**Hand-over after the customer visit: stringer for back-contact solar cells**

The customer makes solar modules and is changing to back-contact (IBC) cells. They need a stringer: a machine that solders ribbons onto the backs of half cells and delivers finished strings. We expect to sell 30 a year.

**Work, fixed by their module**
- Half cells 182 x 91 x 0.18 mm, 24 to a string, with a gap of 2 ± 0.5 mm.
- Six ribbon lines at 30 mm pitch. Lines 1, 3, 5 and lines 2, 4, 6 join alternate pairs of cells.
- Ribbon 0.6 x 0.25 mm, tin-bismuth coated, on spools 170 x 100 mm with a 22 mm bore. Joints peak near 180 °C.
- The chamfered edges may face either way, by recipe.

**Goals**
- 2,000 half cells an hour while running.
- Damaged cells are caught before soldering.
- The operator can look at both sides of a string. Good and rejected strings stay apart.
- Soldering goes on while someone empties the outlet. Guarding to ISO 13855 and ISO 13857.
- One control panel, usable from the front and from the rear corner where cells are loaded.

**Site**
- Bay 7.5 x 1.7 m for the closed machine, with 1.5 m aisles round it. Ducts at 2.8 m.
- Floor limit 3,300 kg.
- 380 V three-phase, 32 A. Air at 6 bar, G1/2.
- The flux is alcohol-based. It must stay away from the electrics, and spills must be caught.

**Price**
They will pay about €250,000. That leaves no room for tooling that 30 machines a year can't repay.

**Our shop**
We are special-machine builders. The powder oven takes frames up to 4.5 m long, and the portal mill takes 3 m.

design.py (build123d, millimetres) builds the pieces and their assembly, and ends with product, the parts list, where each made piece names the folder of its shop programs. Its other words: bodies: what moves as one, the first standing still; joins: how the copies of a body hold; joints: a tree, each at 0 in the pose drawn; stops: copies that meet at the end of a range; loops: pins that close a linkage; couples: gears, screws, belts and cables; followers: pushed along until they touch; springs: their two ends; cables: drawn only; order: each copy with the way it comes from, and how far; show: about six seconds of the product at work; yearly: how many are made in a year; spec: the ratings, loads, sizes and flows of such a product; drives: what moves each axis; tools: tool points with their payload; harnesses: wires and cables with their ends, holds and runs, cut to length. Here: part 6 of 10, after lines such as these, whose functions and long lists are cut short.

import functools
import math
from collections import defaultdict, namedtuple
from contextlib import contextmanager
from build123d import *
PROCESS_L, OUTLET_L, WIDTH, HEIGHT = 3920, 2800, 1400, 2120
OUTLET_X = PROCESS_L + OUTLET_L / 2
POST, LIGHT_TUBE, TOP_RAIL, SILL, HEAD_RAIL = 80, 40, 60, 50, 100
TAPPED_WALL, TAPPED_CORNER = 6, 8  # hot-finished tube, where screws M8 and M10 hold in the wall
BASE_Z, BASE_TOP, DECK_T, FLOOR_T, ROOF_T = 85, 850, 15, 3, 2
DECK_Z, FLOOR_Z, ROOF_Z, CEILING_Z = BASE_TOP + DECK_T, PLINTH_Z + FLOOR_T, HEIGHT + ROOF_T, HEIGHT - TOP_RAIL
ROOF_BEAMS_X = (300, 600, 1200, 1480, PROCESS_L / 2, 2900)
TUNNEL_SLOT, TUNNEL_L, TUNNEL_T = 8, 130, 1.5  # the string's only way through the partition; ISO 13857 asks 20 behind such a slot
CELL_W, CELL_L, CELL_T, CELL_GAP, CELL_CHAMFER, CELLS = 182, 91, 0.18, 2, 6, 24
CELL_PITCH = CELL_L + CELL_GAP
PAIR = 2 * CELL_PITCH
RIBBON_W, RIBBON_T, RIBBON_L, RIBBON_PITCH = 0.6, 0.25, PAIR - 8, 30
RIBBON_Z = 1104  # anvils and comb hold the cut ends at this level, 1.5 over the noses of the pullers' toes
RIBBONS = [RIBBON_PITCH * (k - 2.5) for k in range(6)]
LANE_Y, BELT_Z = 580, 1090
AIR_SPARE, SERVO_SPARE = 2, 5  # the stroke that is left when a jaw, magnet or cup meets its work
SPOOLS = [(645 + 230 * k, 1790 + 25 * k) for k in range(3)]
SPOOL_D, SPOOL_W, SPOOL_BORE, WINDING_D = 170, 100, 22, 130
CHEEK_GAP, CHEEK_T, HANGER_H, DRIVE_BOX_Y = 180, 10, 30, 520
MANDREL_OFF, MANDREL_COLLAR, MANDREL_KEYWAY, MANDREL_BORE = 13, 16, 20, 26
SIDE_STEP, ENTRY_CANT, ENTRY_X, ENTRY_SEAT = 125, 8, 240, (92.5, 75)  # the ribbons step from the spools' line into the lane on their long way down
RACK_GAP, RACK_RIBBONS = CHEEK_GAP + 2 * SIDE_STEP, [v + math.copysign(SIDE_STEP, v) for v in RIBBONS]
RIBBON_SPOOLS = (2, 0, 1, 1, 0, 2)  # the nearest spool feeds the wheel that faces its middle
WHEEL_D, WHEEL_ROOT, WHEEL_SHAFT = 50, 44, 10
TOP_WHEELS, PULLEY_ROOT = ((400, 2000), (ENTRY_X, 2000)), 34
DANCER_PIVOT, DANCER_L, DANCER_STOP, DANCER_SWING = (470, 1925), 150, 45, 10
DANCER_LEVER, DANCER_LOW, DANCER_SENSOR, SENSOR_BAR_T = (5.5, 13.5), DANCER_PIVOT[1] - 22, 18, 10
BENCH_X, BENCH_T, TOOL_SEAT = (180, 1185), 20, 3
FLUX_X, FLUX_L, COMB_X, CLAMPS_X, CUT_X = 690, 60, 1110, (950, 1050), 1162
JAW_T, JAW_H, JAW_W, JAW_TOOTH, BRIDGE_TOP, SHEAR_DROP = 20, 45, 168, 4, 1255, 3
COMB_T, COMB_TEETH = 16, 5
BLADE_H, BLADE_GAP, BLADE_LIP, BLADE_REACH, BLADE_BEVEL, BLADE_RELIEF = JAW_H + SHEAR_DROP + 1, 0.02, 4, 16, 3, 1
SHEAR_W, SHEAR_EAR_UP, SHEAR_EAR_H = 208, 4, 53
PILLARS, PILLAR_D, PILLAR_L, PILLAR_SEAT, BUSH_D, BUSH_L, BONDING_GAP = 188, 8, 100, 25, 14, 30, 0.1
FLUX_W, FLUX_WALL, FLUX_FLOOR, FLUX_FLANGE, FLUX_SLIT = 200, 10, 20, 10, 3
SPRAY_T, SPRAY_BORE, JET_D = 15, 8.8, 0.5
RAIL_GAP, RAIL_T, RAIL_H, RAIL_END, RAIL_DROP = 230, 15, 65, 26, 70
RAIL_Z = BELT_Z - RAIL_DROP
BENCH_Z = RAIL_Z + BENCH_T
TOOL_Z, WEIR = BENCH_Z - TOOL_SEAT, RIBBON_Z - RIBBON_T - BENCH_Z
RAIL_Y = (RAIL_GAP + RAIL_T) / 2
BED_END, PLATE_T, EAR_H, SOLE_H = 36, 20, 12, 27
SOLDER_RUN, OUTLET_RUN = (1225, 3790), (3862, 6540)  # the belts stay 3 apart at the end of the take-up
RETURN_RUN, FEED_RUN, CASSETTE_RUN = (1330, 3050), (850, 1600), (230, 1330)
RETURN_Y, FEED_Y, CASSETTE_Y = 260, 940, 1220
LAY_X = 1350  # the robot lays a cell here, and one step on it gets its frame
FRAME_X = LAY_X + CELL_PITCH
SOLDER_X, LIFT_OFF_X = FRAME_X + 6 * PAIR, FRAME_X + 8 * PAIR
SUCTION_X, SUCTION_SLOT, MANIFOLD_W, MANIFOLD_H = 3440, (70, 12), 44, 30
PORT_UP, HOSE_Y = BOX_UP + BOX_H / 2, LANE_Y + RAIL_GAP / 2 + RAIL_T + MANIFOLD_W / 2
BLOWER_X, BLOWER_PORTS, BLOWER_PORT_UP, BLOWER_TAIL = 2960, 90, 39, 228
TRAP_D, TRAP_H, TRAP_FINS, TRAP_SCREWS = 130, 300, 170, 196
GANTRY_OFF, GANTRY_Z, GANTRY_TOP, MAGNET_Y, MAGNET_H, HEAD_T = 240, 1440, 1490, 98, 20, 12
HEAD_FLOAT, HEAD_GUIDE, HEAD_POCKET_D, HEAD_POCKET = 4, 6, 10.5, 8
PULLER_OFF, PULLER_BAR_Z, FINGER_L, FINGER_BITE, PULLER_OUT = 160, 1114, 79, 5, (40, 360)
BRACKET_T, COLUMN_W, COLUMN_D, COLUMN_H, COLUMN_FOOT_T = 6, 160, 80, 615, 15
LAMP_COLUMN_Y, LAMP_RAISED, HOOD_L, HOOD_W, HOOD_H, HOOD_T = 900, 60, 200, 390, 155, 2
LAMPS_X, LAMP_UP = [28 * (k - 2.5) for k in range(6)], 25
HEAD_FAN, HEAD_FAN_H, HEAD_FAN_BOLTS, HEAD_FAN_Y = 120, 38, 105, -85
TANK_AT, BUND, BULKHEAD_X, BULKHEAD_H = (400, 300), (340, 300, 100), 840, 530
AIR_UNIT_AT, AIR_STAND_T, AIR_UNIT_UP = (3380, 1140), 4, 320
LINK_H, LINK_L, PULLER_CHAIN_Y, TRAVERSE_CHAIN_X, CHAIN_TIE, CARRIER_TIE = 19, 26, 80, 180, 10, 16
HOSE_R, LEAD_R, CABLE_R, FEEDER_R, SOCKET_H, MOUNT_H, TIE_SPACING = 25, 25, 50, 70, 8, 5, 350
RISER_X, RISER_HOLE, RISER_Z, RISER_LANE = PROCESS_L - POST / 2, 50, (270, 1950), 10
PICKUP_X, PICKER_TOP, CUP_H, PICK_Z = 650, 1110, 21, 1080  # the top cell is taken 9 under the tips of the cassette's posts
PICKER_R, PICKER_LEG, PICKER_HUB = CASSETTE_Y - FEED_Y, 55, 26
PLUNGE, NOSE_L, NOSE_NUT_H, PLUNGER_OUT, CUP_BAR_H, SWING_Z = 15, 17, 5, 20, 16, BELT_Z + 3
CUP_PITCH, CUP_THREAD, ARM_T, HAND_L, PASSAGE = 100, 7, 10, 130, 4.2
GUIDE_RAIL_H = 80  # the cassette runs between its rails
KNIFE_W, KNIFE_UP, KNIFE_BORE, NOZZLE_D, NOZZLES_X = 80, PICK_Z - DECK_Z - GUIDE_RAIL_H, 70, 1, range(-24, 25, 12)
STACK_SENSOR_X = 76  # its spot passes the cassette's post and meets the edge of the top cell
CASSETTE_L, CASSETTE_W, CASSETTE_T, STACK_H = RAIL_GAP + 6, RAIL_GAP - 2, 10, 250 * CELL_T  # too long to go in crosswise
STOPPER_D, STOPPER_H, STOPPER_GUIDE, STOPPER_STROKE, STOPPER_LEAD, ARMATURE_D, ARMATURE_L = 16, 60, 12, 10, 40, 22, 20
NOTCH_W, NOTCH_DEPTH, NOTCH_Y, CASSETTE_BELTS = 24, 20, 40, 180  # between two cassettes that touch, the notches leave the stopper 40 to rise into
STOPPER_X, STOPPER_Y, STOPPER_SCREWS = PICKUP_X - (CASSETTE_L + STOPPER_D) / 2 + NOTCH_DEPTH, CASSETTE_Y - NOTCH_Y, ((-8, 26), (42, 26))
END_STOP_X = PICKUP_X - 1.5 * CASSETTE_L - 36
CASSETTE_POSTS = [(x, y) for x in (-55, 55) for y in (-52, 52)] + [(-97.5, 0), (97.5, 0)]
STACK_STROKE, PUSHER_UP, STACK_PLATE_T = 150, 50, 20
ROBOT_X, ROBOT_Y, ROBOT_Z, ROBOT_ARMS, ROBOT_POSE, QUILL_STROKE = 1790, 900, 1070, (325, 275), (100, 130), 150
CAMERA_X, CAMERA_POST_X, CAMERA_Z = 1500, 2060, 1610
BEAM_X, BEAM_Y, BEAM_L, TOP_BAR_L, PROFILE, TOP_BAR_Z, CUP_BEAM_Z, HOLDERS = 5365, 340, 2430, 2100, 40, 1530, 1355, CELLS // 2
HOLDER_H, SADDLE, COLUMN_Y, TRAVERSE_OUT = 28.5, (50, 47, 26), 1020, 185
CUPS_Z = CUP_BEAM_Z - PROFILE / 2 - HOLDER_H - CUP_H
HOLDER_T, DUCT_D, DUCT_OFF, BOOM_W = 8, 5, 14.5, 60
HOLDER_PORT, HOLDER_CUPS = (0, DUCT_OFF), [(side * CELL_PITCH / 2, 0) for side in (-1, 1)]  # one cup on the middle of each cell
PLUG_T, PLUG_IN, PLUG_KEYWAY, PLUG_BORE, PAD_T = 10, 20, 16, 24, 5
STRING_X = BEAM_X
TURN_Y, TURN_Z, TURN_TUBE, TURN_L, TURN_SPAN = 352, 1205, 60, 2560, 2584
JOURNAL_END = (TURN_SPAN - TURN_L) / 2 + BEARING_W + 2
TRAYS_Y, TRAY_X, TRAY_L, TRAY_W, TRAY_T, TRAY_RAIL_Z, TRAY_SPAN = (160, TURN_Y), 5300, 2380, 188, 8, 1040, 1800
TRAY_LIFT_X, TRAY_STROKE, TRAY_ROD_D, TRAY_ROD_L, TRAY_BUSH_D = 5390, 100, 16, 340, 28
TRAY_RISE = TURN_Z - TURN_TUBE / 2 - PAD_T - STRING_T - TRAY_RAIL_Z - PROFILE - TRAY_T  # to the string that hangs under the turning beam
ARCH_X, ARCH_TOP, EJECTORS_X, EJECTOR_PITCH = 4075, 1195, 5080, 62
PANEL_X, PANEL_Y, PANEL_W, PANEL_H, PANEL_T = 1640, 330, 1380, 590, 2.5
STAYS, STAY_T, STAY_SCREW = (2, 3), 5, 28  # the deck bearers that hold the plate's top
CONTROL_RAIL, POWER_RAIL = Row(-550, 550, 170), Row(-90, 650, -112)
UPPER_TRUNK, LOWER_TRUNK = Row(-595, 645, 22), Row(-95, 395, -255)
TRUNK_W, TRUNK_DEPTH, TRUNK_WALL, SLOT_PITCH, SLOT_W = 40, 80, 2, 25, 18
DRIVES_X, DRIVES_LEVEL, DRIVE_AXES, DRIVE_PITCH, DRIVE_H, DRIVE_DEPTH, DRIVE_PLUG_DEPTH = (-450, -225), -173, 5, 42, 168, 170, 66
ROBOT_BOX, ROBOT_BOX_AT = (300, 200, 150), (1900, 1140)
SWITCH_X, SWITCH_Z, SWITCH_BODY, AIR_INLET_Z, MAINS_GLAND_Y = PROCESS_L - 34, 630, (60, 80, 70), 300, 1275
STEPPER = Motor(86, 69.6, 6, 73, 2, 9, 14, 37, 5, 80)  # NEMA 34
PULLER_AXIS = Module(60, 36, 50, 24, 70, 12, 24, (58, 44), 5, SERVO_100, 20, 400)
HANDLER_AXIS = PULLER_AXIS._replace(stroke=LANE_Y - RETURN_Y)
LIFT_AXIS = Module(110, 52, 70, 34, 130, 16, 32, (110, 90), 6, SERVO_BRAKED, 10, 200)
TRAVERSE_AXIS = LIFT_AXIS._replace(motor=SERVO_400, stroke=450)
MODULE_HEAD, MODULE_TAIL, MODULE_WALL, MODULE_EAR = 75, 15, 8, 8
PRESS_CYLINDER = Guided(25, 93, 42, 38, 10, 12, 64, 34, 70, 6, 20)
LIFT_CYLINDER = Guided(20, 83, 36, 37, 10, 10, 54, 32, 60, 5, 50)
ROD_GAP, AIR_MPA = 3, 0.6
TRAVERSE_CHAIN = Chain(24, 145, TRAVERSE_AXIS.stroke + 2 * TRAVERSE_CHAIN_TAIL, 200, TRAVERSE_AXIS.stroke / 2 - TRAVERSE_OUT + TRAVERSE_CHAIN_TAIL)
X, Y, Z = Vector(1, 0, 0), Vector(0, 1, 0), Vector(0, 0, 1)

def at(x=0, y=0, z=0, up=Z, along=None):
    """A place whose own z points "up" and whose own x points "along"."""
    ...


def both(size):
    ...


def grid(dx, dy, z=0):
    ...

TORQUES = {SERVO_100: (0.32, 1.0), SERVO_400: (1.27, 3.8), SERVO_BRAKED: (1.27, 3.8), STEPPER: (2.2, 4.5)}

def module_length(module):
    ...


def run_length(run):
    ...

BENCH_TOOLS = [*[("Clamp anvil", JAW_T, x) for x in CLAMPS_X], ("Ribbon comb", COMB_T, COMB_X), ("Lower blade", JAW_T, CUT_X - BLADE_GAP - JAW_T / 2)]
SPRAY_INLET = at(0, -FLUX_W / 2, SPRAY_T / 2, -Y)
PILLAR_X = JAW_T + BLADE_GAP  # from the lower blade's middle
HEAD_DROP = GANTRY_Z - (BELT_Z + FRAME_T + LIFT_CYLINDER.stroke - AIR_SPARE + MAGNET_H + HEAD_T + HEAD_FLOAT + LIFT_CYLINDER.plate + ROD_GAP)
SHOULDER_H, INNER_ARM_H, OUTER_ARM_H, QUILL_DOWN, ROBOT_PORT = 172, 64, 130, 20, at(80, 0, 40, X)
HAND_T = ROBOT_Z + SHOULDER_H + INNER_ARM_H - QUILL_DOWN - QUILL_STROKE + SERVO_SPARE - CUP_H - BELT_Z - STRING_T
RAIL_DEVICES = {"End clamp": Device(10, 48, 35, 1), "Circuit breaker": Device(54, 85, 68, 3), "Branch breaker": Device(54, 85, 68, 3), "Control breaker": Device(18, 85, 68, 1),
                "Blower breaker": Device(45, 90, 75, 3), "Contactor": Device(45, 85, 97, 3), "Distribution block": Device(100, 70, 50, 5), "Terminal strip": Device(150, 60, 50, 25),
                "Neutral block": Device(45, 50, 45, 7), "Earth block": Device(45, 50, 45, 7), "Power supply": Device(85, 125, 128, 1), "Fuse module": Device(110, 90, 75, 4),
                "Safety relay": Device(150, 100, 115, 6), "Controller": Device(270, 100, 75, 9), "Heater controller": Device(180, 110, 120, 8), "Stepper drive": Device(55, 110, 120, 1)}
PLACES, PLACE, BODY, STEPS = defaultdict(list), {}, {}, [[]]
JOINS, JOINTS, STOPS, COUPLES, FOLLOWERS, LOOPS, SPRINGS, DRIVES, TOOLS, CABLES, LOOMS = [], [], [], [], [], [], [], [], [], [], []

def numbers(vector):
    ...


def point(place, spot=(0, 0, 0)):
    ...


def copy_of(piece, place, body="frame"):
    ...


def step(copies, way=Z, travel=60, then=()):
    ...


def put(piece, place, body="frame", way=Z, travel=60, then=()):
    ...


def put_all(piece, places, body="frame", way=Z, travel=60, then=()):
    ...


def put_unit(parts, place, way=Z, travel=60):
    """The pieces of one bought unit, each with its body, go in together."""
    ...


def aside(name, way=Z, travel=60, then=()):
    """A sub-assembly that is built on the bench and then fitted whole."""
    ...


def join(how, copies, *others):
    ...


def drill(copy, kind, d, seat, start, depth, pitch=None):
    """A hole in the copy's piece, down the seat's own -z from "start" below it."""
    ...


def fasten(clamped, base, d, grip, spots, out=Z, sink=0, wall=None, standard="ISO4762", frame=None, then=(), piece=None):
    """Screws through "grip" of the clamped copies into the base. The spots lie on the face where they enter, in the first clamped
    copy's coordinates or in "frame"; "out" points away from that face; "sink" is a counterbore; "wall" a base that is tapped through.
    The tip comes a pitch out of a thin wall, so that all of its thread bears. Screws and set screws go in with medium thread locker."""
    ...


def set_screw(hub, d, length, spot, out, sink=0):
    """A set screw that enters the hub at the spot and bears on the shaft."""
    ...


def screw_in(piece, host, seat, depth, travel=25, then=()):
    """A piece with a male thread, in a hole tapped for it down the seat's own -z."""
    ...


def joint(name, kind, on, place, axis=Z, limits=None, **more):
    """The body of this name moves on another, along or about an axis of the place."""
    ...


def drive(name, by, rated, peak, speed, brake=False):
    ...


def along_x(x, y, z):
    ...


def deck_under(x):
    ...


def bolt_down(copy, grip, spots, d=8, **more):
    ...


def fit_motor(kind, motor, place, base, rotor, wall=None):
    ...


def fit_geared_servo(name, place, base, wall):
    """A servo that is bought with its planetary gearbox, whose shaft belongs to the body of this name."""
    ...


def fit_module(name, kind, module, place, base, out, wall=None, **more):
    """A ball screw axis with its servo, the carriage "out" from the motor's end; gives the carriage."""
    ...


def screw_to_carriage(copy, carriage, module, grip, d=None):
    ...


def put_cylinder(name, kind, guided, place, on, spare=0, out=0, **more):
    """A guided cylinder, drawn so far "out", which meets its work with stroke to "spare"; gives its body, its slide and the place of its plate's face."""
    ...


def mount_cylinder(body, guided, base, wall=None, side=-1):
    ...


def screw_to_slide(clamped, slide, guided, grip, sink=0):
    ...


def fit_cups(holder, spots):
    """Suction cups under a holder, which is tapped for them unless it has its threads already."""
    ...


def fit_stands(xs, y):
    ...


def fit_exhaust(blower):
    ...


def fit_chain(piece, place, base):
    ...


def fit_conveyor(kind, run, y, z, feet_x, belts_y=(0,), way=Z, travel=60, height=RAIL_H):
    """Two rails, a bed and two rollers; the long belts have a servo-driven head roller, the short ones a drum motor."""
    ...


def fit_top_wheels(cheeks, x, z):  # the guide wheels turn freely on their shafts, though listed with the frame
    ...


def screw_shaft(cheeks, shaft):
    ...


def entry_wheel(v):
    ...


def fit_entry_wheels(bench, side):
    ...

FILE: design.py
def fit_press(name, bench, x, tool, turn=0, spare=0):
    """A bridge over the ribbons, with a cylinder that brings a jaw or blade down at x."""
    with aside(name):
        bridge = put("Press bridge", at(x - (PRESS_CYLINDER.thick + PLATE_T) / 2, LANE_Y, BENCH_Z))
        with aside(f"{name} head", X):
            front = RIBBON_Z + RIBBON_T + PRESS_CYLINDER.stroke + JAW_H + PRESS_CYLINDER.plate + ROD_GAP
            body, slide, plate_face = put_cylinder(name, "Press", PRESS_CYLINDER, at(x, LANE_Y, front, -Z, -Y), "frame", spare)
            screw_to_slide(put(tool, plate_face * Rot(Z=turn), name, -Z), slide, PRESS_CYLINDER, JAW_H, sink=JAW_H - 22)
        mount_cylinder(body, PRESS_CYLINDER, bridge)
    fasten(bridge, bench, 6, EAR_H, [(0, y, EAR_H) for y in both(240)])


def fit_ribbon_bench():
    stands_x, middle = (330, 870), sum(BENCH_X) / 2
    stands = fit_stands(stands_x, LANE_Y)
    bench = put("Ribbon bench", at(middle, LANE_Y, RAIL_Z))
    for x, stand in zip(stands_x, stands):
        fasten(bench, stand, 6, BENCH_T, [(x - middle, y, BENCH_T) for y in both(2 * RAIL_Y)], sink=10)
    for side in (-1, 1):
        fit_entry_wheels(bench, side)
    chamber = put("Flux chamber", at(FLUX_X, LANE_Y, BENCH_Z))
    fasten(chamber, bench, 5, FLUX_FLANGE, [(x, 0, FLUX_FLANGE) for x in both(FLUX_L + 20)])
    lid = put("Spray bar", PLACE[chamber] * Pos(0, 0, WEIR + FLUX_SLIT))
    fasten(lid, chamber, 4, SPRAY_T, grid(FLUX_L - 20, FLUX_W - FLUX_WALL, SPRAY_T)[::3])
    screw_in("Flux fitting", lid, PLACE[lid] * SPRAY_INLET, 8)
    screw_in("Flux fitting", chamber, PLACE[chamber] * at(0, -FLUX_W / 2, FLUX_FLOOR + 5.5, -Y), FLUX_WALL)
    height = RIBBON_Z + COMB_TEETH - TOOL_Z
    for piece, _, x in BENCH_TOOLS:
        fasten(put(piece, at(x, LANE_Y, TOOL_Z)), bench, 5, height, [(0, y, height) for y in both(120)], sink=height - 37)
    for label, x, turn in zip(("odd", "even"), CLAMPS_X, (180, 0)):
        fit_press(f"{label} clamp", bench, x, "Clamp jaw", turn, AIR_SPARE)
    bushes, bush_z = [], RIBBON_Z + RIBBON_T + PRESS_CYLINDER.stroke + JAW_H - BLADE_H + BLADE_REACH
    for y in both(PILLARS):
        foot = PLACE["Lower blade-1"] * Pos(PILLAR_X, y, SHEAR_EAR_H - PILLAR_SEAT + 2)
        pillar, bush = step([copy_of("Shear pillar", foot), copy_of("Shear bush", at(*point(foot)[:2], bush_z), "cutter")])
        join("glue", pillar, "Lower blade-1")
        bushes.append(bush)
    fit_press("cutter", bench, CUT_X + JAW_T / 2, "Upper blade")
    join("glue", bushes, "Upper blade-1")  # bonded with a shim of BLADE_GAP between the edges; the cylinder is tightened after, and only pushes


UNDER_HEAD_RAIL = [-Z * HEAD_RAIL]


def screw_cheeks(cheeks, hangers, gap=CHEEK_GAP):
    for hanger in hangers:
        for cheek, side in zip(cheeks, (-1, 1)):
            fasten(cheek, hanger, 6, CHEEK_T, [(x, side * (gap / 2 + CHEEK_T), HANGER_H / 2) for x in both(28)], side * Y, frame=PLACE[hanger], then=UNDER_HEAD_RAIL)


def fit_hangers(piece, *beams):
    hangers = put_all(piece, [at(ROOF_BEAMS_X[k - 1], LANE_Y, CEILING_Z - HANGER_H) for k in beams], way=-Z)
    for hanger, k in zip(hangers, beams):
        fasten(hanger, f"Roof beam-{k}", 8, HANGER_H, [(0, y, 0) for y in both(110)], -Z, wall=TAPPED_WALL, then=UNDER_HEAD_RAIL)
    return hangers


def fit_spool_rack():
    hangers, plates = fit_hangers("Rack hanger", 2, 3), []
    for side in (-1, 1):
        with aside(f"spool plate {len(plates) + 1}", side * Y, 100, UNDER_HEAD_RAIL):
            rack = put("Spool plate", at(SPOOLS[0][0], LANE_Y + side * (CHEEK_GAP + CHEEK_T) / 2, SPOOLS[0][1]))
            plates.append(rack)
            for x, z in SPOOLS:
                name, axis = f"spool {len(PLACES['Spool mandrel']) + 1}", at(x, LANE_Y + side * CHEEK_GAP / 2, z, side * Y, -side * X)
                motor = fit_motor("Stepper", STEPPER, axis, rack, name, CHEEK_T)
                mandrel = put("Spool mandrel", axis * Pos(0, 0, MANDREL_OFF), name, side * Y)
                set_screw(mandrel, 6, 12, (-22, 0, MANDREL_COLLAR / 2), -X, sink=3)
                put("Ribbon spool", axis * Pos(0, 0, MANDREL_OFF + MANDREL_COLLAR), name, side * Y, 130)
                put("Spool knob", axis * Pos(0, 0, MANDREL_OFF + MANDREL_COLLAR + SPOOL_W), name, side * Y)
                joint(name, "hinge", "frame", axis, -side * Z)
                drive(name, motor, *TORQUES[STEPPER], 360)
    screw_cheeks(plates, hangers)
    box = put("Stepper drive box", at(ROOF_BEAMS_X[3], DRIVE_BOX_Y, CEILING_Z, -Z), way=-Z)
    for y in both(180):
        fasten(box, "Roof beam-4", 6, 4, [(0, y, 4)], wall=TAPPED_WALL, then=UNDER_HEAD_RAIL)


def fit_dancers():
    hangers = fit_hangers("Dancer hanger", 1)
    cheeks = put_all("Dancer cheek", [at(ROOF_BEAMS_X[0], LANE_Y + y, CEILING_Z) for y in both(RACK_GAP + CHEEK_T)], way=-Z)
    screw_cheeks(cheeks, hangers, RACK_GAP)
    for x, z in TOP_WHEELS:
        fit_top_wheels(cheeks, x, z)
    pivot = at(DANCER_PIVOT[0], LANE_Y, DANCER_PIVOT[1], Y, -X)
    with aside("dancers", -Z):
        shaft, arms = put("Wheel shaft", pivot * Pos(0, 0, -RACK_GAP / 2)), {}
        for k, v in sorted(enumerate(RACK_RIBBONS, 1), key=lambda lane: abs(lane[1])):
            name, place = f"dancer {k}", pivot * Pos(0, 0, v)
            with aside(name, Y * math.copysign(1, v), CHEEK_GAP):
                arms[name] = put("Dancer arm", place, name)
                screw_in("Dancer pulley", arms[name], place * at(DANCER_L, 0, DANCER_LEVER[0], -Z), run_length(DANCER_LEVER))
            joint(name, "hinge", "frame", place, Z, both(2 * DANCER_SWING), holds_by="load")
        rod = put("Dancer stop rod", pivot * Pos(DANCER_STOP, 0, -RACK_GAP / 2), way=Y, travel=RACK_GAP + 10)
    for copy in (shaft, rod):
        screw_shaft(cheeks, copy)
    bar = put("Dancer sensor bar", at(DANCER_PIVOT[0] - 10, LANE_Y, DANCER_LOW - SENSOR_BAR_T), way=-Z)
    for cheek, y in zip(cheeks, both(RACK_GAP + CHEEK_T)):
        fasten(bar, cheek, 5, SENSOR_BAR_T, [(10, y, 0)], -Z)
    for v in RACK_RIBBONS:
        screw_in("Distance sensor", bar, at(DANCER_PIVOT[0] - DANCER_SENSOR, LANE_Y + v + 8, DANCER_LOW - SENSOR_BAR_T, -Z), SENSOR_BAR_T)
    STOPS.extend({"joint": name, "at": end, "between": [arm, rod]} for name, arm in arms.items() for end in both(2 * DANCER_SWING))


def taut(first, second, y):
    """The straight ribbon from one wheel to the next; each is its body, x, z and radius, which is negative where the ribbon passes under it."""
    (_, x0, z0, r0), (_, x1, z1, r1) = first, second
    angle = math.atan2(z1 - z0, x1 - x0) - math.asin((r1 - r0) / math.hypot(x1 - x0, z1 - z0))
    return [(body, (x + r * math.sin(angle), y, z - r * math.cos(angle)), (math.cos(angle), 0, math.sin(angle))) for body, x, z, r in (first, second)]


def half_way_round(centre, on, off):
    """The middle of the ribbon's bend, between where it runs on and off a wheel."""
    (body, start, coming_in), (_, end, _) = ((body, Vector(spot), Vector(heading)) for body, spot, heading in (on, off))
    chord, axis = (end - start).normalized(), (start - centre).cross(coming_in).normalized()
    return body, centre + chord.cross(axis) * (start - centre).length, chord


def thread_ribbons():
    """Each ribbon runs in one plane from its spool round top wheels and dancer, down to its canted entry wheel, and through the flux chamber to the blade."""
    half = RIBBON_W / 2
    r = WHEEL_ROOT / 2 + half
    for k, (v, lane, spool) in enumerate(zip(RIBBONS, RACK_RIBBONS, RIBBON_SPOOLS), 1):
        wheels = [("frame", *SPOOLS[spool], WINDING_D / 2), ("frame", *TOP_WHEELS[0], r),
                  (f"dancer {k}", DANCER_PIVOT[0] - DANCER_L, DANCER_PIVOT[1], -PULLEY_ROOT / 2 - half), ("frame", *TOP_WHEELS[1], r)]
        way = [station for pair in zip(wheels, wheels[1:]) for station in taut(*pair, LANE_Y + lane)]
        drop = Vector(ENTRY_X - r, LANE_Y + lane, TOP_WHEELS[1][1]), entry_wheel(v).position - X * r
        way += [("frame", spot, (drop[1] - drop[0]).normalized()) for spot in drop]
        way += [("frame", spot, X) for spot in (point(entry_wheel(v), (0, -r)), *[(x, LANE_Y + v, RIBBON_Z + half) for x in (FLUX_X - FLUX_L / 2, CUT_X)])]
        for n, centre in reversed(list(enumerate([*(Vector(x, LANE_Y + lane, z) for _, x, z, _ in wheels[1:]), entry_wheel(v).position], 1))):
            way.insert(2 * n, half_way_round(centre, *way[2 * n - 1:2 * n + 1]))
        CABLES.append({"d": RIBBON_W, "finish": "tin", "through": [[body, numbers(spot), numbers(heading)] for body, spot, heading in way]})


def fit_handler(name, x):
    """Carries a hold-down frame between the return belt and the soldering belt."""
    lift = f"{name} lift"
    with aside(name):
        gantry = put("Handler gantry", at(x - GANTRY_OFF - PLATE_T / 2, 0, DECK_Z))
        carriage = fit_module(name, "Handler", HANDLER_AXIS, at(x - GANTRY_OFF, RETURN_Y - MODULE_HEAD - HANDLER_AXIS.carriage / 2, GANTRY_Z, X, Y), gantry, 0)
    bolt_down(gantry, SOLE_H, [(0, y, SOLE_H) for y in (155, 305)], 10)
    fit_chain("Handler chain", PLACE[gantry] * at(0, (RETURN_Y + LANE_Y) / 2, GANTRY_TOP - DECK_Z, Z, -Y), gantry)
    return name, lift, x, carriage


def fit_handler_head(name, lift, x, carriage):
    magnets = f"{name} magnets"
    with aside(f"{name} head", X):
        bracket = put("Handler bracket", at(x, RETURN_Y, GANTRY_Z), name)
        body, slide, plate_face = put_cylinder(lift, "Lift", LIFT_CYLINDER, at(x, RETURN_Y, GANTRY_Z - HEAD_DROP, -Z, -Y), name)
        mount_cylinder(body, LIFT_CYLINDER, bracket, BRACKET_T)
        spring, bar = put("Magnet bar spring", plate_face, lift, -Z), put("Magnet bar", plate_face * Pos(0, 0, HEAD_FLOAT), magnets, -Z)
        for v in both(LIFT_CYLINDER.holes):
            drill(bar, "clear", HEAD_GUIDE + 0.1, PLACE[bar] * at(v, up=-Z), 0, HEAD_T)
            guide = screw_in("Magnet bar guide", slide, plate_face * Pos(v, 0), LIFT_CYLINDER.plate + 1.5, 30)
        for v in both(2 * MAGNET_Y):
            fasten(bar, put("Frame magnet", PLACE[bar] * Pos(v, 0, HEAD_T), magnets, -Z), 4, HEAD_T, [(v, 0, 0)], -Z)
    screw_to_carriage(bracket, carriage, HANDLER_AXIS, BRACKET_T)
    joint(magnets, "slide", lift, plate_face, -Z, (0, HEAD_FLOAT))
    STOPS.extend({"joint": magnets, "at": travel, "between": [bar, other]} for travel, other in ((0, guide), (HEAD_FLOAT, slide)))
    SPRINGS.append({"copy": spring, "from": [lift, point(plate_face)], "to": [magnets, point(PLACE[bar], (0, 0, HEAD_POCKET))]})
    TOOLS.append({"on": bar, "at": point(PLACE[bar], (0, 0, HEAD_T + MAGNET_H)), "payload_kg": 1})


def weld_column(piece, place, body="frame"):
    foot, column = put("Column foot", place, body), put(piece, place * Pos(0, 0, COLUMN_FOOT_T), body)
    join("weld", column, foot)
    return foot, column


FOOT_SCREWS = grid(*LIFT_AXIS.holes[::-1], COLUMN_FOOT_T)


def fit_lift(name, column, out, **more):
    """An upright axis on the front of a column, its motor below."""
    place = PLACE[column] * at(0, -COLUMN_D / 2, COLUMN_H - module_length(LIFT_AXIS), -Y, Z)
    return fit_module(name, "Lift", LIFT_AXIS, place, column, out, 5, **more)


def fit_lamp_head():
    name = "lamp head"
    with aside("lamp column"):
        foot, column = weld_column("Lift column", at(SOLDER_X, LAMP_COLUMN_Y, DECK_Z))
    bolt_down(foot, COLUMN_FOOT_T, FOOT_SCREWS)
    carriage = fit_lift(name, column, LAMP_RAISED)
    bracket = put("Fan bracket", at(SOLDER_X - 165, LAMP_COLUMN_Y + COLUMN_D / 2, 1460, Y), way=Y)
    fasten(bracket, column, 6, 3, [(165, v, 3) for v in (-10, 70)], wall=5)
    fasten(put("Fume fan", PLACE[bracket] * at(z=3, along=Y), way=Y), bracket, 4, 5, [(x, 0, 5) for x in both(170)], wall=3)
    mouth = at(SOLDER_X, LANE_Y, PLACE[carriage].position.Z - 85)
    arm = put("Lamp bracket", mouth, name, -Y)
    screw_to_carriage(arm, carriage, LIFT_AXIS, BRACKET_T)
    with aside(name, -Y, 200):
        hood, holders = put("Lamp hood", mouth, name), []
        ends = [put("Lamp hood end", mouth * at(0, side * (HOOD_W / 2 - HOOD_T), HOOD_H / 2, side * Y, -side * X), name, side * Y) for side in (-1, 1)]
        join("weld", [*ends, put("Lamp reflector", mouth, name, -Z)], hood)
        for end, side in zip(ends, (-1, 1)):
            holders.append(put("Lamp holder", mouth * at(0, side * (HOOD_W / 2 - HOOD_T), LAMP_UP, Z, -side * X), name, -Z))
            fasten(end, holders[-1], 4, HOOD_T, [(x, LAMP_UP + 8 - HOOD_H / 2, HOOD_T) for x in both(150)], standard="ISO7380")
        join("clamp", put_all("Infrared lamp", [mouth * Pos(x, 0, LAMP_UP) for x in LAMPS_X], name, -Z), *holders)
        top = mouth * Pos(0, 0, HOOD_H)
        drill(hood, "tap", 16, top, 0, HOOD_T, pitch=1)
        put("Pyrometer", top, name, Z, 70)
        fasten(put("Lamp head fan", top * Pos(0, HEAD_FAN_Y), name), hood, 4, 4, grid(HEAD_FAN_BOLTS, HEAD_FAN_BOLTS, 4)[1:3], wall=HOOD_T)
    fasten(arm, hood, 4, BRACKET_T, [(x, y + 115, HOOD_H + BRACKET_T) for x, y, _ in grid(80, 90)], wall=HOOD_T)


def fit_stopper():
    name, place = "cassette stopper", at(STOPPER_X, STOPPER_Y, DECK_Z)
    unit = put_unit({"Stopper body": "frame", "Stopper plunger": name}, place)
    bolt_down(unit[0], 5, [(x, y, 5) for x, y in STOPPER_SCREWS], 5)
    joint(name, "slide", "frame", place, Z, (-STOPPER_STROKE, 0))
    drive(name, unit, 15, 25, 200)


def fit_picker_head(arm):
    """The cups dip between the cassette's posts for the top cell, and lift it over them before the arm swings.
    The bar is screwed home on the rod with thread sealant; the cylinder is then turned in its plain hole until the bar lies along the cell, and locked by the nut."""
    name, seat = "picker lift", PLACE[arm] * Pos(0, PICKER_R, ARM_T)
    drill(arm, "clear", 16.5, seat, 0, ARM_T)
    cylinder = put_unit({"Picker cylinder body": "picker", "Picker cylinder rod": name}, seat)
    put("Picker lock nut", seat * at(z=-ARM_T, up=-Z), "picker", -Z, 25)
    bar = put("Picker cup bar", seat * Pos(0, 0, -PLUNGER_OUT - CUP_BAR_H), name, -Z, 20)
    fit_cups(bar, [(x, 0, 0) for x in both(CUP_PITCH)])
    joint(name, "slide", "picker", seat, -Z, (0, PLUNGE))
    drive(name, cylinder, 12, 15, 150)
    TOOLS.append({"on": bar, "at": (PICKUP_X, CASSETTE_Y, SWING_Z), "payload_kg": 0.02})


def fit_loader():
    fit_stopper()
    lift, rod = put_unit({"Stack lift body": "frame", "Stack lift rod": "stack lift"}, at(PICKUP_X, CASSETTE_Y, DECK_Z), Z, 320)
    bolt_down(lift, 8, [(x, 0, 8) for x in both(70)], 6)
    pusher = put("Stack pusher", PLACE[lift] * Pos(0, 0, PUSHER_UP), "stack lift")
    fasten(pusher, rod, 6, 12, [(0, 0, 12)], sink=7)
    joint("stack lift", "slide", "frame", PLACE[lift], Z, (0, STACK_STROKE), after={"picker": -90})
    drive("stack lift", (lift, rod), 200, 300, 50, brake=True)
    rails, belts = fit_conveyor("Cassette", CASSETTE_RUN, CASSETTE_Y, DECK_Z, (400, 1150), both(CASSETTE_BELTS), height=GUIDE_RAIL_H)
    stop = put("Cassette end stop", at(END_STOP_X, CASSETTE_Y, DECK_Z + GUIDE_RAIL_H))
    for rail, y in zip(rails, both(2 * RAIL_Y)):
        fasten(stop, rail, 5, EAR_H, [(0, y, EAR_H)])
    knife = put("Air knife", at(PICKUP_X, CASSETTE_Y + RAIL_Y, DECK_Z + GUIDE_RAIL_H))
    fasten(knife, rails[1], 5, EAR_H, [(x, 0, EAR_H) for x in both(62)])
    screw_in("Air fitting", knife, PLACE[knife] * at(-KNIFE_W / 2, 0, KNIFE_UP, -X), 6)
    place = at(PICKUP_X, CASSETTE_Y, DECK_Z + RAIL_DROP)
    with aside("cassette", Z, 200):
        base = put("Cassette base", place)
        seats = [place * Pos(u, v, CASSETTE_T) for u, v in CASSETTE_POSTS]
        for seat in seats:
            drill(base, "tap", 8, seat, 0, CASSETTE_T)
        put_all("Cassette post", seats)
    join("rests", base, *belts)  # it rides on them, though listed with the frame
    floor = put("Stack plate", place * Pos(0, 0, CASSETTE_T), "stack plate", Z, 200)
    join("rests", put("Cell stack", PLACE[floor] * Pos(0, 0, STACK_PLATE_T), "stack plate", Z, 200), floor)
    joint("stack plate", "slide", "frame", PLACE[floor], Z, (0, STACK_STROKE - RAIL_DROP - CASSETTE_T + PUSHER_UP + 12), lifts_off=True, after={"picker": -90})
    FOLLOWERS.append({"joint": "stack plate", "between": [floor, pusher], "toward": -1})
    screw_in("Stack sensor", knife, PLACE[knife] * at(STACK_SENSOR_X, RAIL_T / 2, KNIFE_UP, Y), RAIL_T, 60)
    fit_conveyor("Feed", FEED_RUN, FEED_Y, RAIL_Z, (930, 1520))
    with aside("picker"):
        stand = put("Picker stand", at(PICKUP_X, FEED_Y, DECK_Z))
        axis = at(PICKUP_X, FEED_Y, PICKER_TOP - BRACKET_T)
        fit_geared_servo("picker", axis, stand, BRACKET_T)
        joint("picker", "hinge", "frame", axis, Z, (-90, 0))
        arm = put("Picker arm", at(PICKUP_X, FEED_Y, SWING_Z + CUP_H + CUP_BAR_H + PLUNGER_OUT - ARM_T), "picker")
        set_screw(arm, 6, 10, (18, 0, -PICKER_HUB / 2), X)
        fit_picker_head(arm)
    bolt_down(stand, BRACKET_T, [(-95, y, BRACKET_T) for y in both(64)])
    join("rests", put("Reject box", at(CAMERA_X + 30, CASSETTE_Y, DECK_Z, -Y)), deck_under(CAMERA_X))  # lifted out to be emptied


def fit_robot():
    with aside("robot pedestal"):
        foot, pedestal = weld_column("Robot pedestal", at(ROBOT_X, ROBOT_Y, DECK_Z))
        seat = put("Robot seat", at(ROBOT_X, ROBOT_Y, ROBOT_Z - COLUMN_FOOT_T))
        join("weld", seat, pedestal)
    bolt_down(foot, COLUMN_FOOT_T, FOOT_SCREWS)
    shoulder = at(ROBOT_X, ROBOT_Y, ROBOT_Z + SHOULDER_H) * Rot(Z=ROBOT_POSE[0])
    elbow = shoulder * Pos(ROBOT_ARMS[0], 0, INNER_ARM_H) * Rot(Z=ROBOT_POSE[1])
    nose = elbow * Pos(ROBOT_ARMS[1], 0)
    wrist = at(*point(nose), Z, Y)
    parts = step([copy_of("Robot base", at(ROBOT_X, ROBOT_Y, ROBOT_Z)), copy_of("Robot inner arm", shoulder, "robot shoulder"), copy_of("Robot outer arm", elbow, "robot elbow"),
                  copy_of("Robot quill", nose, "robot quill"), copy_of("Robot flange", wrist, "robot wrist")])
    fasten(parts[0], seat, 8, 12, grid(160, 128, 12), wall=COLUMN_FOOT_T)
    hand = put("Vacuum hand", wrist * Pos(0, 0, -QUILL_DOWN - HAND_T), "robot wrist", -Z)
    fasten(hand, parts[4], 4, HAND_T, [(0, y, 0) for y in both(36)], -Z, sink=5.5, wall=6.5)
    fit_cups(hand, [(x, 0, 0) for x in both(CUP_PITCH)])
    set_screw(hand, 5, 6, (HAND_L / 2, 0, ARM_T / 2), X)  # plugs the passage, with thread sealant
    axes = (("robot shoulder", "hinge", shoulder, (48 - ROBOT_POSE[0], 312 - ROBOT_POSE[0]), 40, 400), ("robot elbow", "hinge", elbow, (-145 - ROBOT_POSE[1], 145 - ROBOT_POSE[1]), 20, 600),
            ("robot quill", "slide", nose, (-QUILL_STROKE, 0), 100, 1000), ("robot wrist", "hinge", nose, (-180, 180), 2, 2000))
    for (name, kind, place, limits, rated, speed), pair in zip(axes, zip(parts, parts[1:])):
        joint(name, kind, BODY[pair[0]], place, Z, limits)
        drive(name, pair, rated, 2.5 * rated, speed, brake=kind == "slide")
    TOOLS.append({"on": hand, "at": point(PLACE[hand], (0, 0, -CUP_H)), "payload_kg": 0.02})
    with aside("camera stand", X, 300):
        foot, post = weld_column("Camera post", at(CAMERA_POST_X, FEED_Y, DECK_Z))
        bar = put("Camera bar", at(CAMERA_X, FEED_Y, CAMERA_Z))
        join("weld", bar, post)
        join("weld", put("Camera gusset", at(CAMERA_POST_X - LIGHT_TUBE / 2, FEED_Y, CAMERA_Z), way=-Y), bar, post)
        fasten(put("Camera", PLACE[bar] * Pos(0, 0, COLUMN_FOOT_T)), bar, 4, 4, [(0, y, 4) for y in both(50)])
        fasten(bar, put("Ring light", PLACE[bar] * Rot(Z=90), way=-Z), 4, COLUMN_FOOT_T, [(x, 0, COLUMN_FOOT_T) for x in both(72)])
    bolt_down(foot, COLUMN_FOOT_T, FOOT_SCREWS[::3])

def fit_tray(x, y, bearers):
    """bearers: the copies under its rail, by their places along it."""
    body = BODY[bearers[TRAY_SPAN / 2]]
    rail = put("Tray rail", along_x(x, y, TRAY_RAIL_Z + PROFILE / 2), body, Z, 5, [X * (OUTLET_X - x), -Y * LANE_Y])
    tray = put("String tray", at(x, y, TRAY_RAIL_Z + PROFILE), body, Z, 5, [X * (OUTLET_X - x), -Y * LANE_Y])
    for dx, bearer in bearers.items():
        fasten([tray, rail], bearer, 6, TRAY_T + PROFILE, [(dx, 0, TRAY_T)], standard="ISO10642")
    return tray


def fit_front_tray():
    supports = put_all("Tray support", [at(TRAY_X + dx, TRAYS_Y[0], DECK_Z) for dx in both(TRAY_SPAN)])
    for support in supports:
        bolt_down(support, EAR_H, [(0, y, EAR_H) for y in both(84)], then=[X * 100])
    fit_tray(TRAY_X, TRAYS_Y[0], dict(zip(both(TRAY_SPAN), supports)))


def fit_rear_tray():
    """It rises under the turning beam until it, or the last string on it, takes the turned string."""
    name, place = "tray lift", at(TRAY_LIFT_X, TURN_Y, DECK_Z, Z, Y)
    lift, rod = put_unit({"Tray lift body": "frame", "Tray lift rod": name}, place, Z, 260)
    bolt_down(lift, 8, [(x, 0, 8) for x in both(70)], 6)
    bearers = {0: rod}
    for dx in both(TRAY_SPAN):
        seat = at(TRAY_LIFT_X + dx, TURN_Y, DECK_Z)
        drill("Outlet deck-1", "clear", TRAY_BUSH_D + BONDING_GAP, seat, 0, DECK_T)
        join("glue", put("Tray guide bush", seat, travel=80), "Outlet deck-1")  # with retaining compound, which sets when the tray has aligned them
        bearers[dx] = put("Tray guide rod", at(TRAY_LIFT_X + dx, TURN_Y, TRAY_RAIL_Z), name, Z, 200)
    tray = fit_tray(TRAY_LIFT_X, TURN_Y, bearers)
    joint(name, "slide", "frame", place, Z, (0, TRAY_RISE), after={"turning beam": -90})
    drive(name, (lift, rod), 400, 600, 25, brake=True)
    TOOLS.append({"on": tray, "at": (STRING_X, TURN_Y, TRAY_RAIL_Z + PROFILE + TRAY_T), "payload_kg": 4})


def fit_turning_beam():
    name, (left, right) = "turning beam", (OUTLET_X + dx for dx in both(TURN_SPAN))
    ears = [(0, y - TURN_Y, DECK_Z + EAR_H - TURN_Z) for y in (73, 192)]
    with aside(name, Z, 20, [Y * 30, X * OUTLET_L]):
        bracket = put("Turning motor bracket", at(left - PLATE_T / 2, TURN_Y, TURN_Z))
        axis = along_x(left - PLATE_T, TURN_Y, TURN_Z)
        motor = fit_motor("Stepper", STEPPER, axis, bracket, name)
        with aside("vacuum beam", X, 25):
            beam = put("Turning beam", along_x(OUTLET_X - TURN_L / 2, TURN_Y, TURN_Z), name)
            driven, idle = put("Driven plug", at(OUTLET_X - TURN_L / 2, TURN_Y, TURN_Z, -X), name, -X), put("Idle plug", along_x(OUTLET_X + TURN_L / 2, TURN_Y, TURN_Z), name, X)
            join("glue", [driven, idle, put("Vacuum pad", at(STRING_X, TURN_Y + TURN_TUBE / 2, TURN_Z, Y), name, Y)], beam)  # bonded airtight
        for k in range(CELLS):
            drill(beam, "clear", 4, at(STRING_X + (k - (CELLS - 1) / 2) * CELL_PITCH, TURN_Y + TURN_TUBE / 2, TURN_Z, Y), 0, 3)
        set_screw(driven, 5, 16, (-TURN_TUBE / 2, 0, 5), -X, sink=7)
        outer, inner = put_unit({"Bearing outer ring": "frame", "Bearing inner ring": name}, along_x(right, TURN_Y, TURN_Z), X)
        far = put("Turning bearing bracket", at(right + PLATE_T / 2, TURN_Y, TURN_Z), way=X)
        join("press", inner, idle)
        join("press", outer, far)
        inlet = PLACE[idle] * Pos(0, 0, JOURNAL_END)
        drill(idle, "tap", 6, inlet, 0, 6)
        put_unit({"Rotary elbow stem": name, "Rotary elbow body": "frame"}, inlet, X)
    bolt_down(bracket, EAR_H, ears, then=[X * 200])
    bolt_down(far, EAR_H, ears, then=[-X * 200])
    joint(name, "hinge", "frame", axis, Z, (-90, 180))
    drive(name, motor, *TORQUES[STEPPER], 90)
    TOOLS.append({"on": beam, "at": (STRING_X, TURN_Y + TURN_TUBE / 2 + PAD_T, TURN_Z), "payload_kg": 0.3})


def fit_unloader():
    name = "string lift"
    with aside("cup frame", -Y, 20, [X * OUTLET_L]):
        top = put("Top bar", along_x(BEAM_X, BEAM_Y, TOP_BAR_Z), name)
        ends = both(TOP_BAR_L - 2 * PROFILE)
        hangers = put_all("Beam hanger", [at(BEAM_X + dx, BEAM_Y, CUP_BEAM_Z + PROFILE / 2) for dx in ends], name, -Z)
        beam = put("Cup beam", along_x(BEAM_X, BEAM_Y, CUP_BEAM_Z), name, -Z)
        for hanger, dx in zip(hangers, ends):
            for bar, side in ((top, 1), (beam, -1)):
                fasten(bar, hanger, 8, PROFILE, [(0, side * PROFILE / 2, dx)], side * Y, sink=12)
        for k in range(HOLDERS):
            holder = put("Cup holder", at(STRING_X + (k - (HOLDERS - 1) / 2) * PAIR, BEAM_Y, CUP_BEAM_Z - PROFILE / 2), name, -Z)
            fasten(holder, beam, 5, HOLDER_T + 12, [(0, 0, -HOLDER_T)], -Z)
            fit_cups(holder, [(x, y, -HOLDER_H) for x, y in HOLDER_CUPS])
            drill(beam, "clear", 3, PLACE[holder] * at(*HOLDER_PORT, 0, -Z), 0, PROFILE / 2 - DUCT_OFF)  # the holder is bedded in sealant
        screw_in("Vacuum elbow", beam, PLACE[beam] * at(DUCT_OFF, -DUCT_OFF, -BEAM_L / 2, -Z, -Y), 8)
        set_screw(beam, 6, 8, (DUCT_OFF, -DUCT_OFF, BEAM_L / 2), Z)  # plugs the duct
        boom = put("Boom", at(BEAM_X, BEAM_Y + PROFILE / 2, TOP_BAR_Z, Y), name, Y)
        fasten(top, boom, 8, PROFILE, [(-PROFILE / 2, 0, dx) for dx in both(34)], -X, sink=12)
        carriage = "Lift module carriage-2"
        back = put("Boom plate", PLACE[carriage], name, Y)
        fasten(back, boom, 8, COLUMN_FOOT_T, [(TOP_BAR_Z - PLACE[carriage].position.Z, v, 0) for v in both(34)], -Z, sink=9)
    screw_to_carriage(back, carriage, LIFT_AXIS, COLUMN_FOOT_T)
    bolt_down(put("Ejector bank", at(EJECTORS_X, TRAYS_Y[0], DECK_Z)), 8, [(x, 0, 8) for x in both(208)], 6)
    TOOLS.append({"on": beam, "at": (STRING_X, BEAM_Y, CUPS_Z), "payload_kg": 0.3})


def fit_traverse():
    name, out = "string traverse", TRAVERSE_OUT
    start = COLUMN_Y - out - MODULE_HEAD - TRAVERSE_AXIS.carriage / 2
    carriage = fit_module(name, "Traverse", TRAVERSE_AXIS, at(BEAM_X, start, DECK_Z, Z, Y), deck_under(BEAM_X), out, DECK_T)
    with aside("string column"):
        foot, column = weld_column("Lift column", at(BEAM_X, COLUMN_Y, DECK_Z + TRAVERSE_AXIS.top), name)
    screw_to_carriage(foot, carriage, TRAVERSE_AXIS, COLUMN_FOOT_T, 8)
    fit_lift("string lift", column, LIFT_AXIS.stroke, after={name: LANE_Y - BEAM_Y})
    fit_chain("Traverse chain", at(BEAM_X + TRAVERSE_CHAIN_X, COLUMN_Y + TRAVERSE_CHAIN.out - TRAVERSE_CHAIN.ahead, DECK_Z, Z, -Y), deck_under(BEAM_X))


def fit_outlet_conveyor():
    rails, _ = fit_conveyor("Outlet", OUTLET_RUN, LANE_Y, RAIL_Z, [OUTLET_X + dx for dx in both(1700)], way=X, travel=3000)
    tunnel = put("Nip tunnel", at(PROCESS_L - POST + 1, LANE_Y, RAIL_Z))
    for rail, side in zip(rails, (-1, 1)):
        fasten(tunnel, rail, 5, TUNNEL_T, [(80 + 30 * side, side * (RAIL_GAP / 2 + RAIL_T + TUNNEL_T), RAIL_H - 10)], side * Y, standard="ISO7380", then=[X * 300, side * Y * WIDTH])
    arch = put("Sensor arch", at(ARCH_X, LANE_Y, RAIL_Z + RAIL_H))
    for rail in rails:
        fasten(rail, arch, 6, RAIL_H, [(ARCH_X - OUTLET_RUN[0], 0, 0)], -Z, sink=25, then=[X * 200])
    screw_in("String sensor", arch, at(ARCH_X, LANE_Y, ARCH_TOP), 20, 60)


def lay_work():
    """One string in the making under its frames, and two frames on their way back."""
    join("rests", put("Cell string", at(LAY_X + (CELLS - 1) / 2 * CELL_PITCH, LANE_Y, BELT_Z), travel=5), "Soldering belt-1")
    frames = [(x, LANE_Y, "Soldering belt-1") for x in range(LIFT_OFF_X, FRAME_X, -CELL_PITCH)] + [(FRAME_X + k * PAIR, RETURN_Y, "Return belt-1") for k in (0, 4)]
    for k, (x, y, carrier) in enumerate(frames, 1):
        under_puller = y == LANE_Y and x < CUT_X + FINGER_L + PULLER_AXIS.stroke
        with aside(f"hold-down frame {k}", Z, 1, [X * (FRAME_X - x)] * under_puller + [Z * 100]):
            frame = put("Hold down frame", at(x, y, BELT_Z))
            join("weld", put("Needle comb", PLACE[frame], way=-Z), frame)  # laser spots along the bars, clear of the needles
        join("rests", frame, carrier)  # frames and string ride on the belts, though listed with the machine's frame


def fit_rail(piece, row, panel, front, screws, devices):
    """The devices slide on along the rail; the first and the last clamp it."""
    length = run_length(row)
    rail = put(piece, front * Pos(row.left + length / 2, row.level), way=-Y)
    fasten(rail, panel, 5, 1, [((length - 40) * (k / (screws - 1) - 0.5), 0, 1) for k in range(screws)], wall=PANEL_T, standard="ISO7380")
    x, fitted = -sum(RAIL_DEVICES[device].width for device in devices) / 2, []
    for device in devices:
        width = RAIL_DEVICES[device].width
        fitted.append(put(device, PLACE[rail] * Pos(x + width / 2, 0), way=X, travel=length / 2 - x + 10))
        x += width
    join("clamp", [fitted[0], fitted[-1]], rail)


def fit_cabinet():
    with aside("mounting plate", -X, 2500):
        panel = put("Mounting plate", at(PANEL_X, PANEL_Y, FLOOR_Z + PANEL_H / 2))
        front, back = PLACE[panel] * at(up=-Y), PLACE[panel] * at(0, PANEL_T, 0, Y, -X)
        fit_rail("Device rail", CONTROL_RAIL, panel, front, 3,
                 ("End clamp", "Power supply", "Fuse module", "Safety relay", "Controller", *["Heater controller"] * 2, "Stepper drive", "End clamp"))
        fit_rail("Power rail", POWER_RAIL, panel, front, 2,
                 ("End clamp", *["Branch breaker"] * 3, "Blower breaker", "Distribution block", *["Contactor"] * 2, "Control breaker", "Circuit breaker", "Terminal strip", "Neutral block", "Earth block"))
        for x in DRIVES_X:
            fasten(put("Servo drive", front * Pos(x, DRIVES_LEVEL), way=-Y), panel, 5, 4, [(0, y, 4) for y in both(186)], wall=PANEL_T)
        for piece, row in (("Upper wiring duct", UPPER_TRUNK), ("Lower wiring duct", LOWER_TRUNK)):
            join("glue", put(piece, front * Pos(0, row.level), way=-Y), panel)
        fasten(put("Valve island", back * Pos(0, 50), way=Y), panel, 5, 25, [(x, 42, 25) for x in both(230)], wall=PANEL_T)
    fasten(panel, "Process floor-1", 5, PANEL_T, [(x, 40, PANEL_T - PANEL_H / 2) for x in (-600, 420)], wall=FLOOR_T)
    for k, stay in enumerate(PLACES["Panel stay"], 1):
        fasten(panel, f"Panel stay-{k}", 6, PANEL_T, [(0, -STAY_SCREW, -PANEL_T)], -Z, wall=STAY_T, frame=stay, then=[Y * 100])
    blower = put("Suction blower", at(BLOWER_X, HOSE_Y + BLOWER_PORTS / 2, FLOOR_Z, Z, -Y), travel=700)
    fasten(blower, "Process floor-1", 5, 6, [(x, y + 136.5, 6) for x, y, _ in grid(205, 83)], wall=FLOOR_T)
    fit_exhaust(blower)
    trap = put("Flux trap", at(SUCTION_X, HOSE_Y, FLOOR_Z), way=X, travel=40, then=[Z * 60, -Y * 900])
    fasten(trap, "Process floor-1", 5, 4, [(0, y, 4) for y in both(TRAP_SCREWS)], wall=FLOOR_T)
    unit = put("Air service unit", PLACE["Air unit stand-1"] * at(0, 0, AIR_UNIT_UP, Y, -X), way=Y, travel=300)
    fasten(unit, "Air unit stand-1", 5, 4, [(0, y, 4) for y in both(80)], wall=AIR_STAND_T)
    for side in (1, -1):
        put("Supply fitting", PLACE[unit] * at(side * 77, 0, 50, side * X), way=-side * X)
    wall = put("Flux bulkhead", at(BULKHEAD_X, WIDTH / 2, FLOOR_Z, Z, -Y), travel=700)
    fasten(wall, "Process floor-1", 5, PANEL_T, [(x, -24, PANEL_T) for x in both(1000)], wall=FLOOR_T)
    bund = put("Spill tray", at(*TANK_AT, FLOOR_Z), way=-Y, travel=500)
    fasten(bund, "Process floor-1", 5, 2, [(x, 0, 2) for x in both(BUND[0] + 28)], wall=FLOOR_T)  # they earth tray and tank
    join("rests", put("Flux tank", at(*TANK_AT, FLOOR_Z + 1), travel=BUND[2] + 10, then=[-Y * 500]), bund)
    box = put("Robot controller", at(*ROBOT_BOX_AT, FLOOR_Z), way=Y, travel=400)
    fasten(box, "Process floor-1", 5, 4, [(x, 0, 4) for x in both(ROBOT_BOX[0] + 28)], wall=FLOOR_T)


def fit_supplies():
    """The main switch and the air inlet, on the rear post where the two bases meet."""
    post, seat = "Supply post-1", at(SWITCH_X, WIDTH - POST, SWITCH_Z, -Y)
    through_door = [-X * 200, Y * 400]
    body = put("Main isolator", seat, way=-Y, then=through_door)
    fasten(body, post, 5, 4, [(0, y, 4) for y in both(SWITCH_BODY[1] + 20)], wall=4, then=through_door)
    drill(post, "clear", 10, seat, 0, POST)
    joint("main switch", "hinge", "frame", seat, -Z, (0, 90), holds_by=[body, put("Isolator knob", seat, "main switch", Y, 120)])
    inlet = at(SWITCH_X, WIDTH, AIR_INLET_Z, Y)
    drill(post, "clear", 20, inlet * at(z=-POST, up=-Z), 0, 4)
    screw_in("Air inlet", post, inlet, 4, 110)
    fit_riser_bushing("Base riser post-1", RISER_Z[0])


def fit_riser_bushing(post, z):
    seat = at(RISER_X, POST, z, Y)
    drill(post, "clear", RISER_HOLE, seat, 0, 4)
    join("snap", put("Cable bushing", seat, way=Y), post)


# ---------------------------------------------------------------- Hoses and cables
def dressed(path, radius):
    """The points that lead round the corners of a path, and the length of that way."""
    points, length = [], sum((b - a).length for a, b in zip(path, path[1:]))
    for a, corner, b in zip(path, path[1:], path[2:]):
        before, after = (corner - a).normalized(), (b - corner).normalized()
        half = math.radians(before.get_angle(after)) / 2
        leg = min(radius, *((corner - far).length / (1 if far in (path[0], path[-1]) else 2) for far in (a, b)))
        if half > 0.01:
            points += [corner - before * leg, corner + (after - before).normalized() * leg * math.tan(half / 2), corner + after * leg]
            length -= 2 * leg * (1 - half / math.tan(half))
    apart = [p for p, last in zip(points, [path[0], *points]) if min((p - last).length, (p - path[-1]).length) > 5]
    return [tuple(round(v, 1) for v in p) for p in apart], length


def into_duct(spot, slot, depth):
    """The corners from behind a terminal or plug to the duct's middle, in the duct's coordinates."""
    (x, y, z), straight, middle = spot, math.copysign(10, spot.Y), (slot, 0, depth)
    if z > TRUNK_DEPTH:
        return (x, y, z + LEAD_R), (x, 2 * LEAD_R, z + LEAD_R), (slot, 2 * LEAD_R, depth), middle
    if math.dist((x, z), (slot, depth)) > 1:
        return (x, y - straight, z), (slot, (y + straight) / 2, depth), middle
    return [middle]
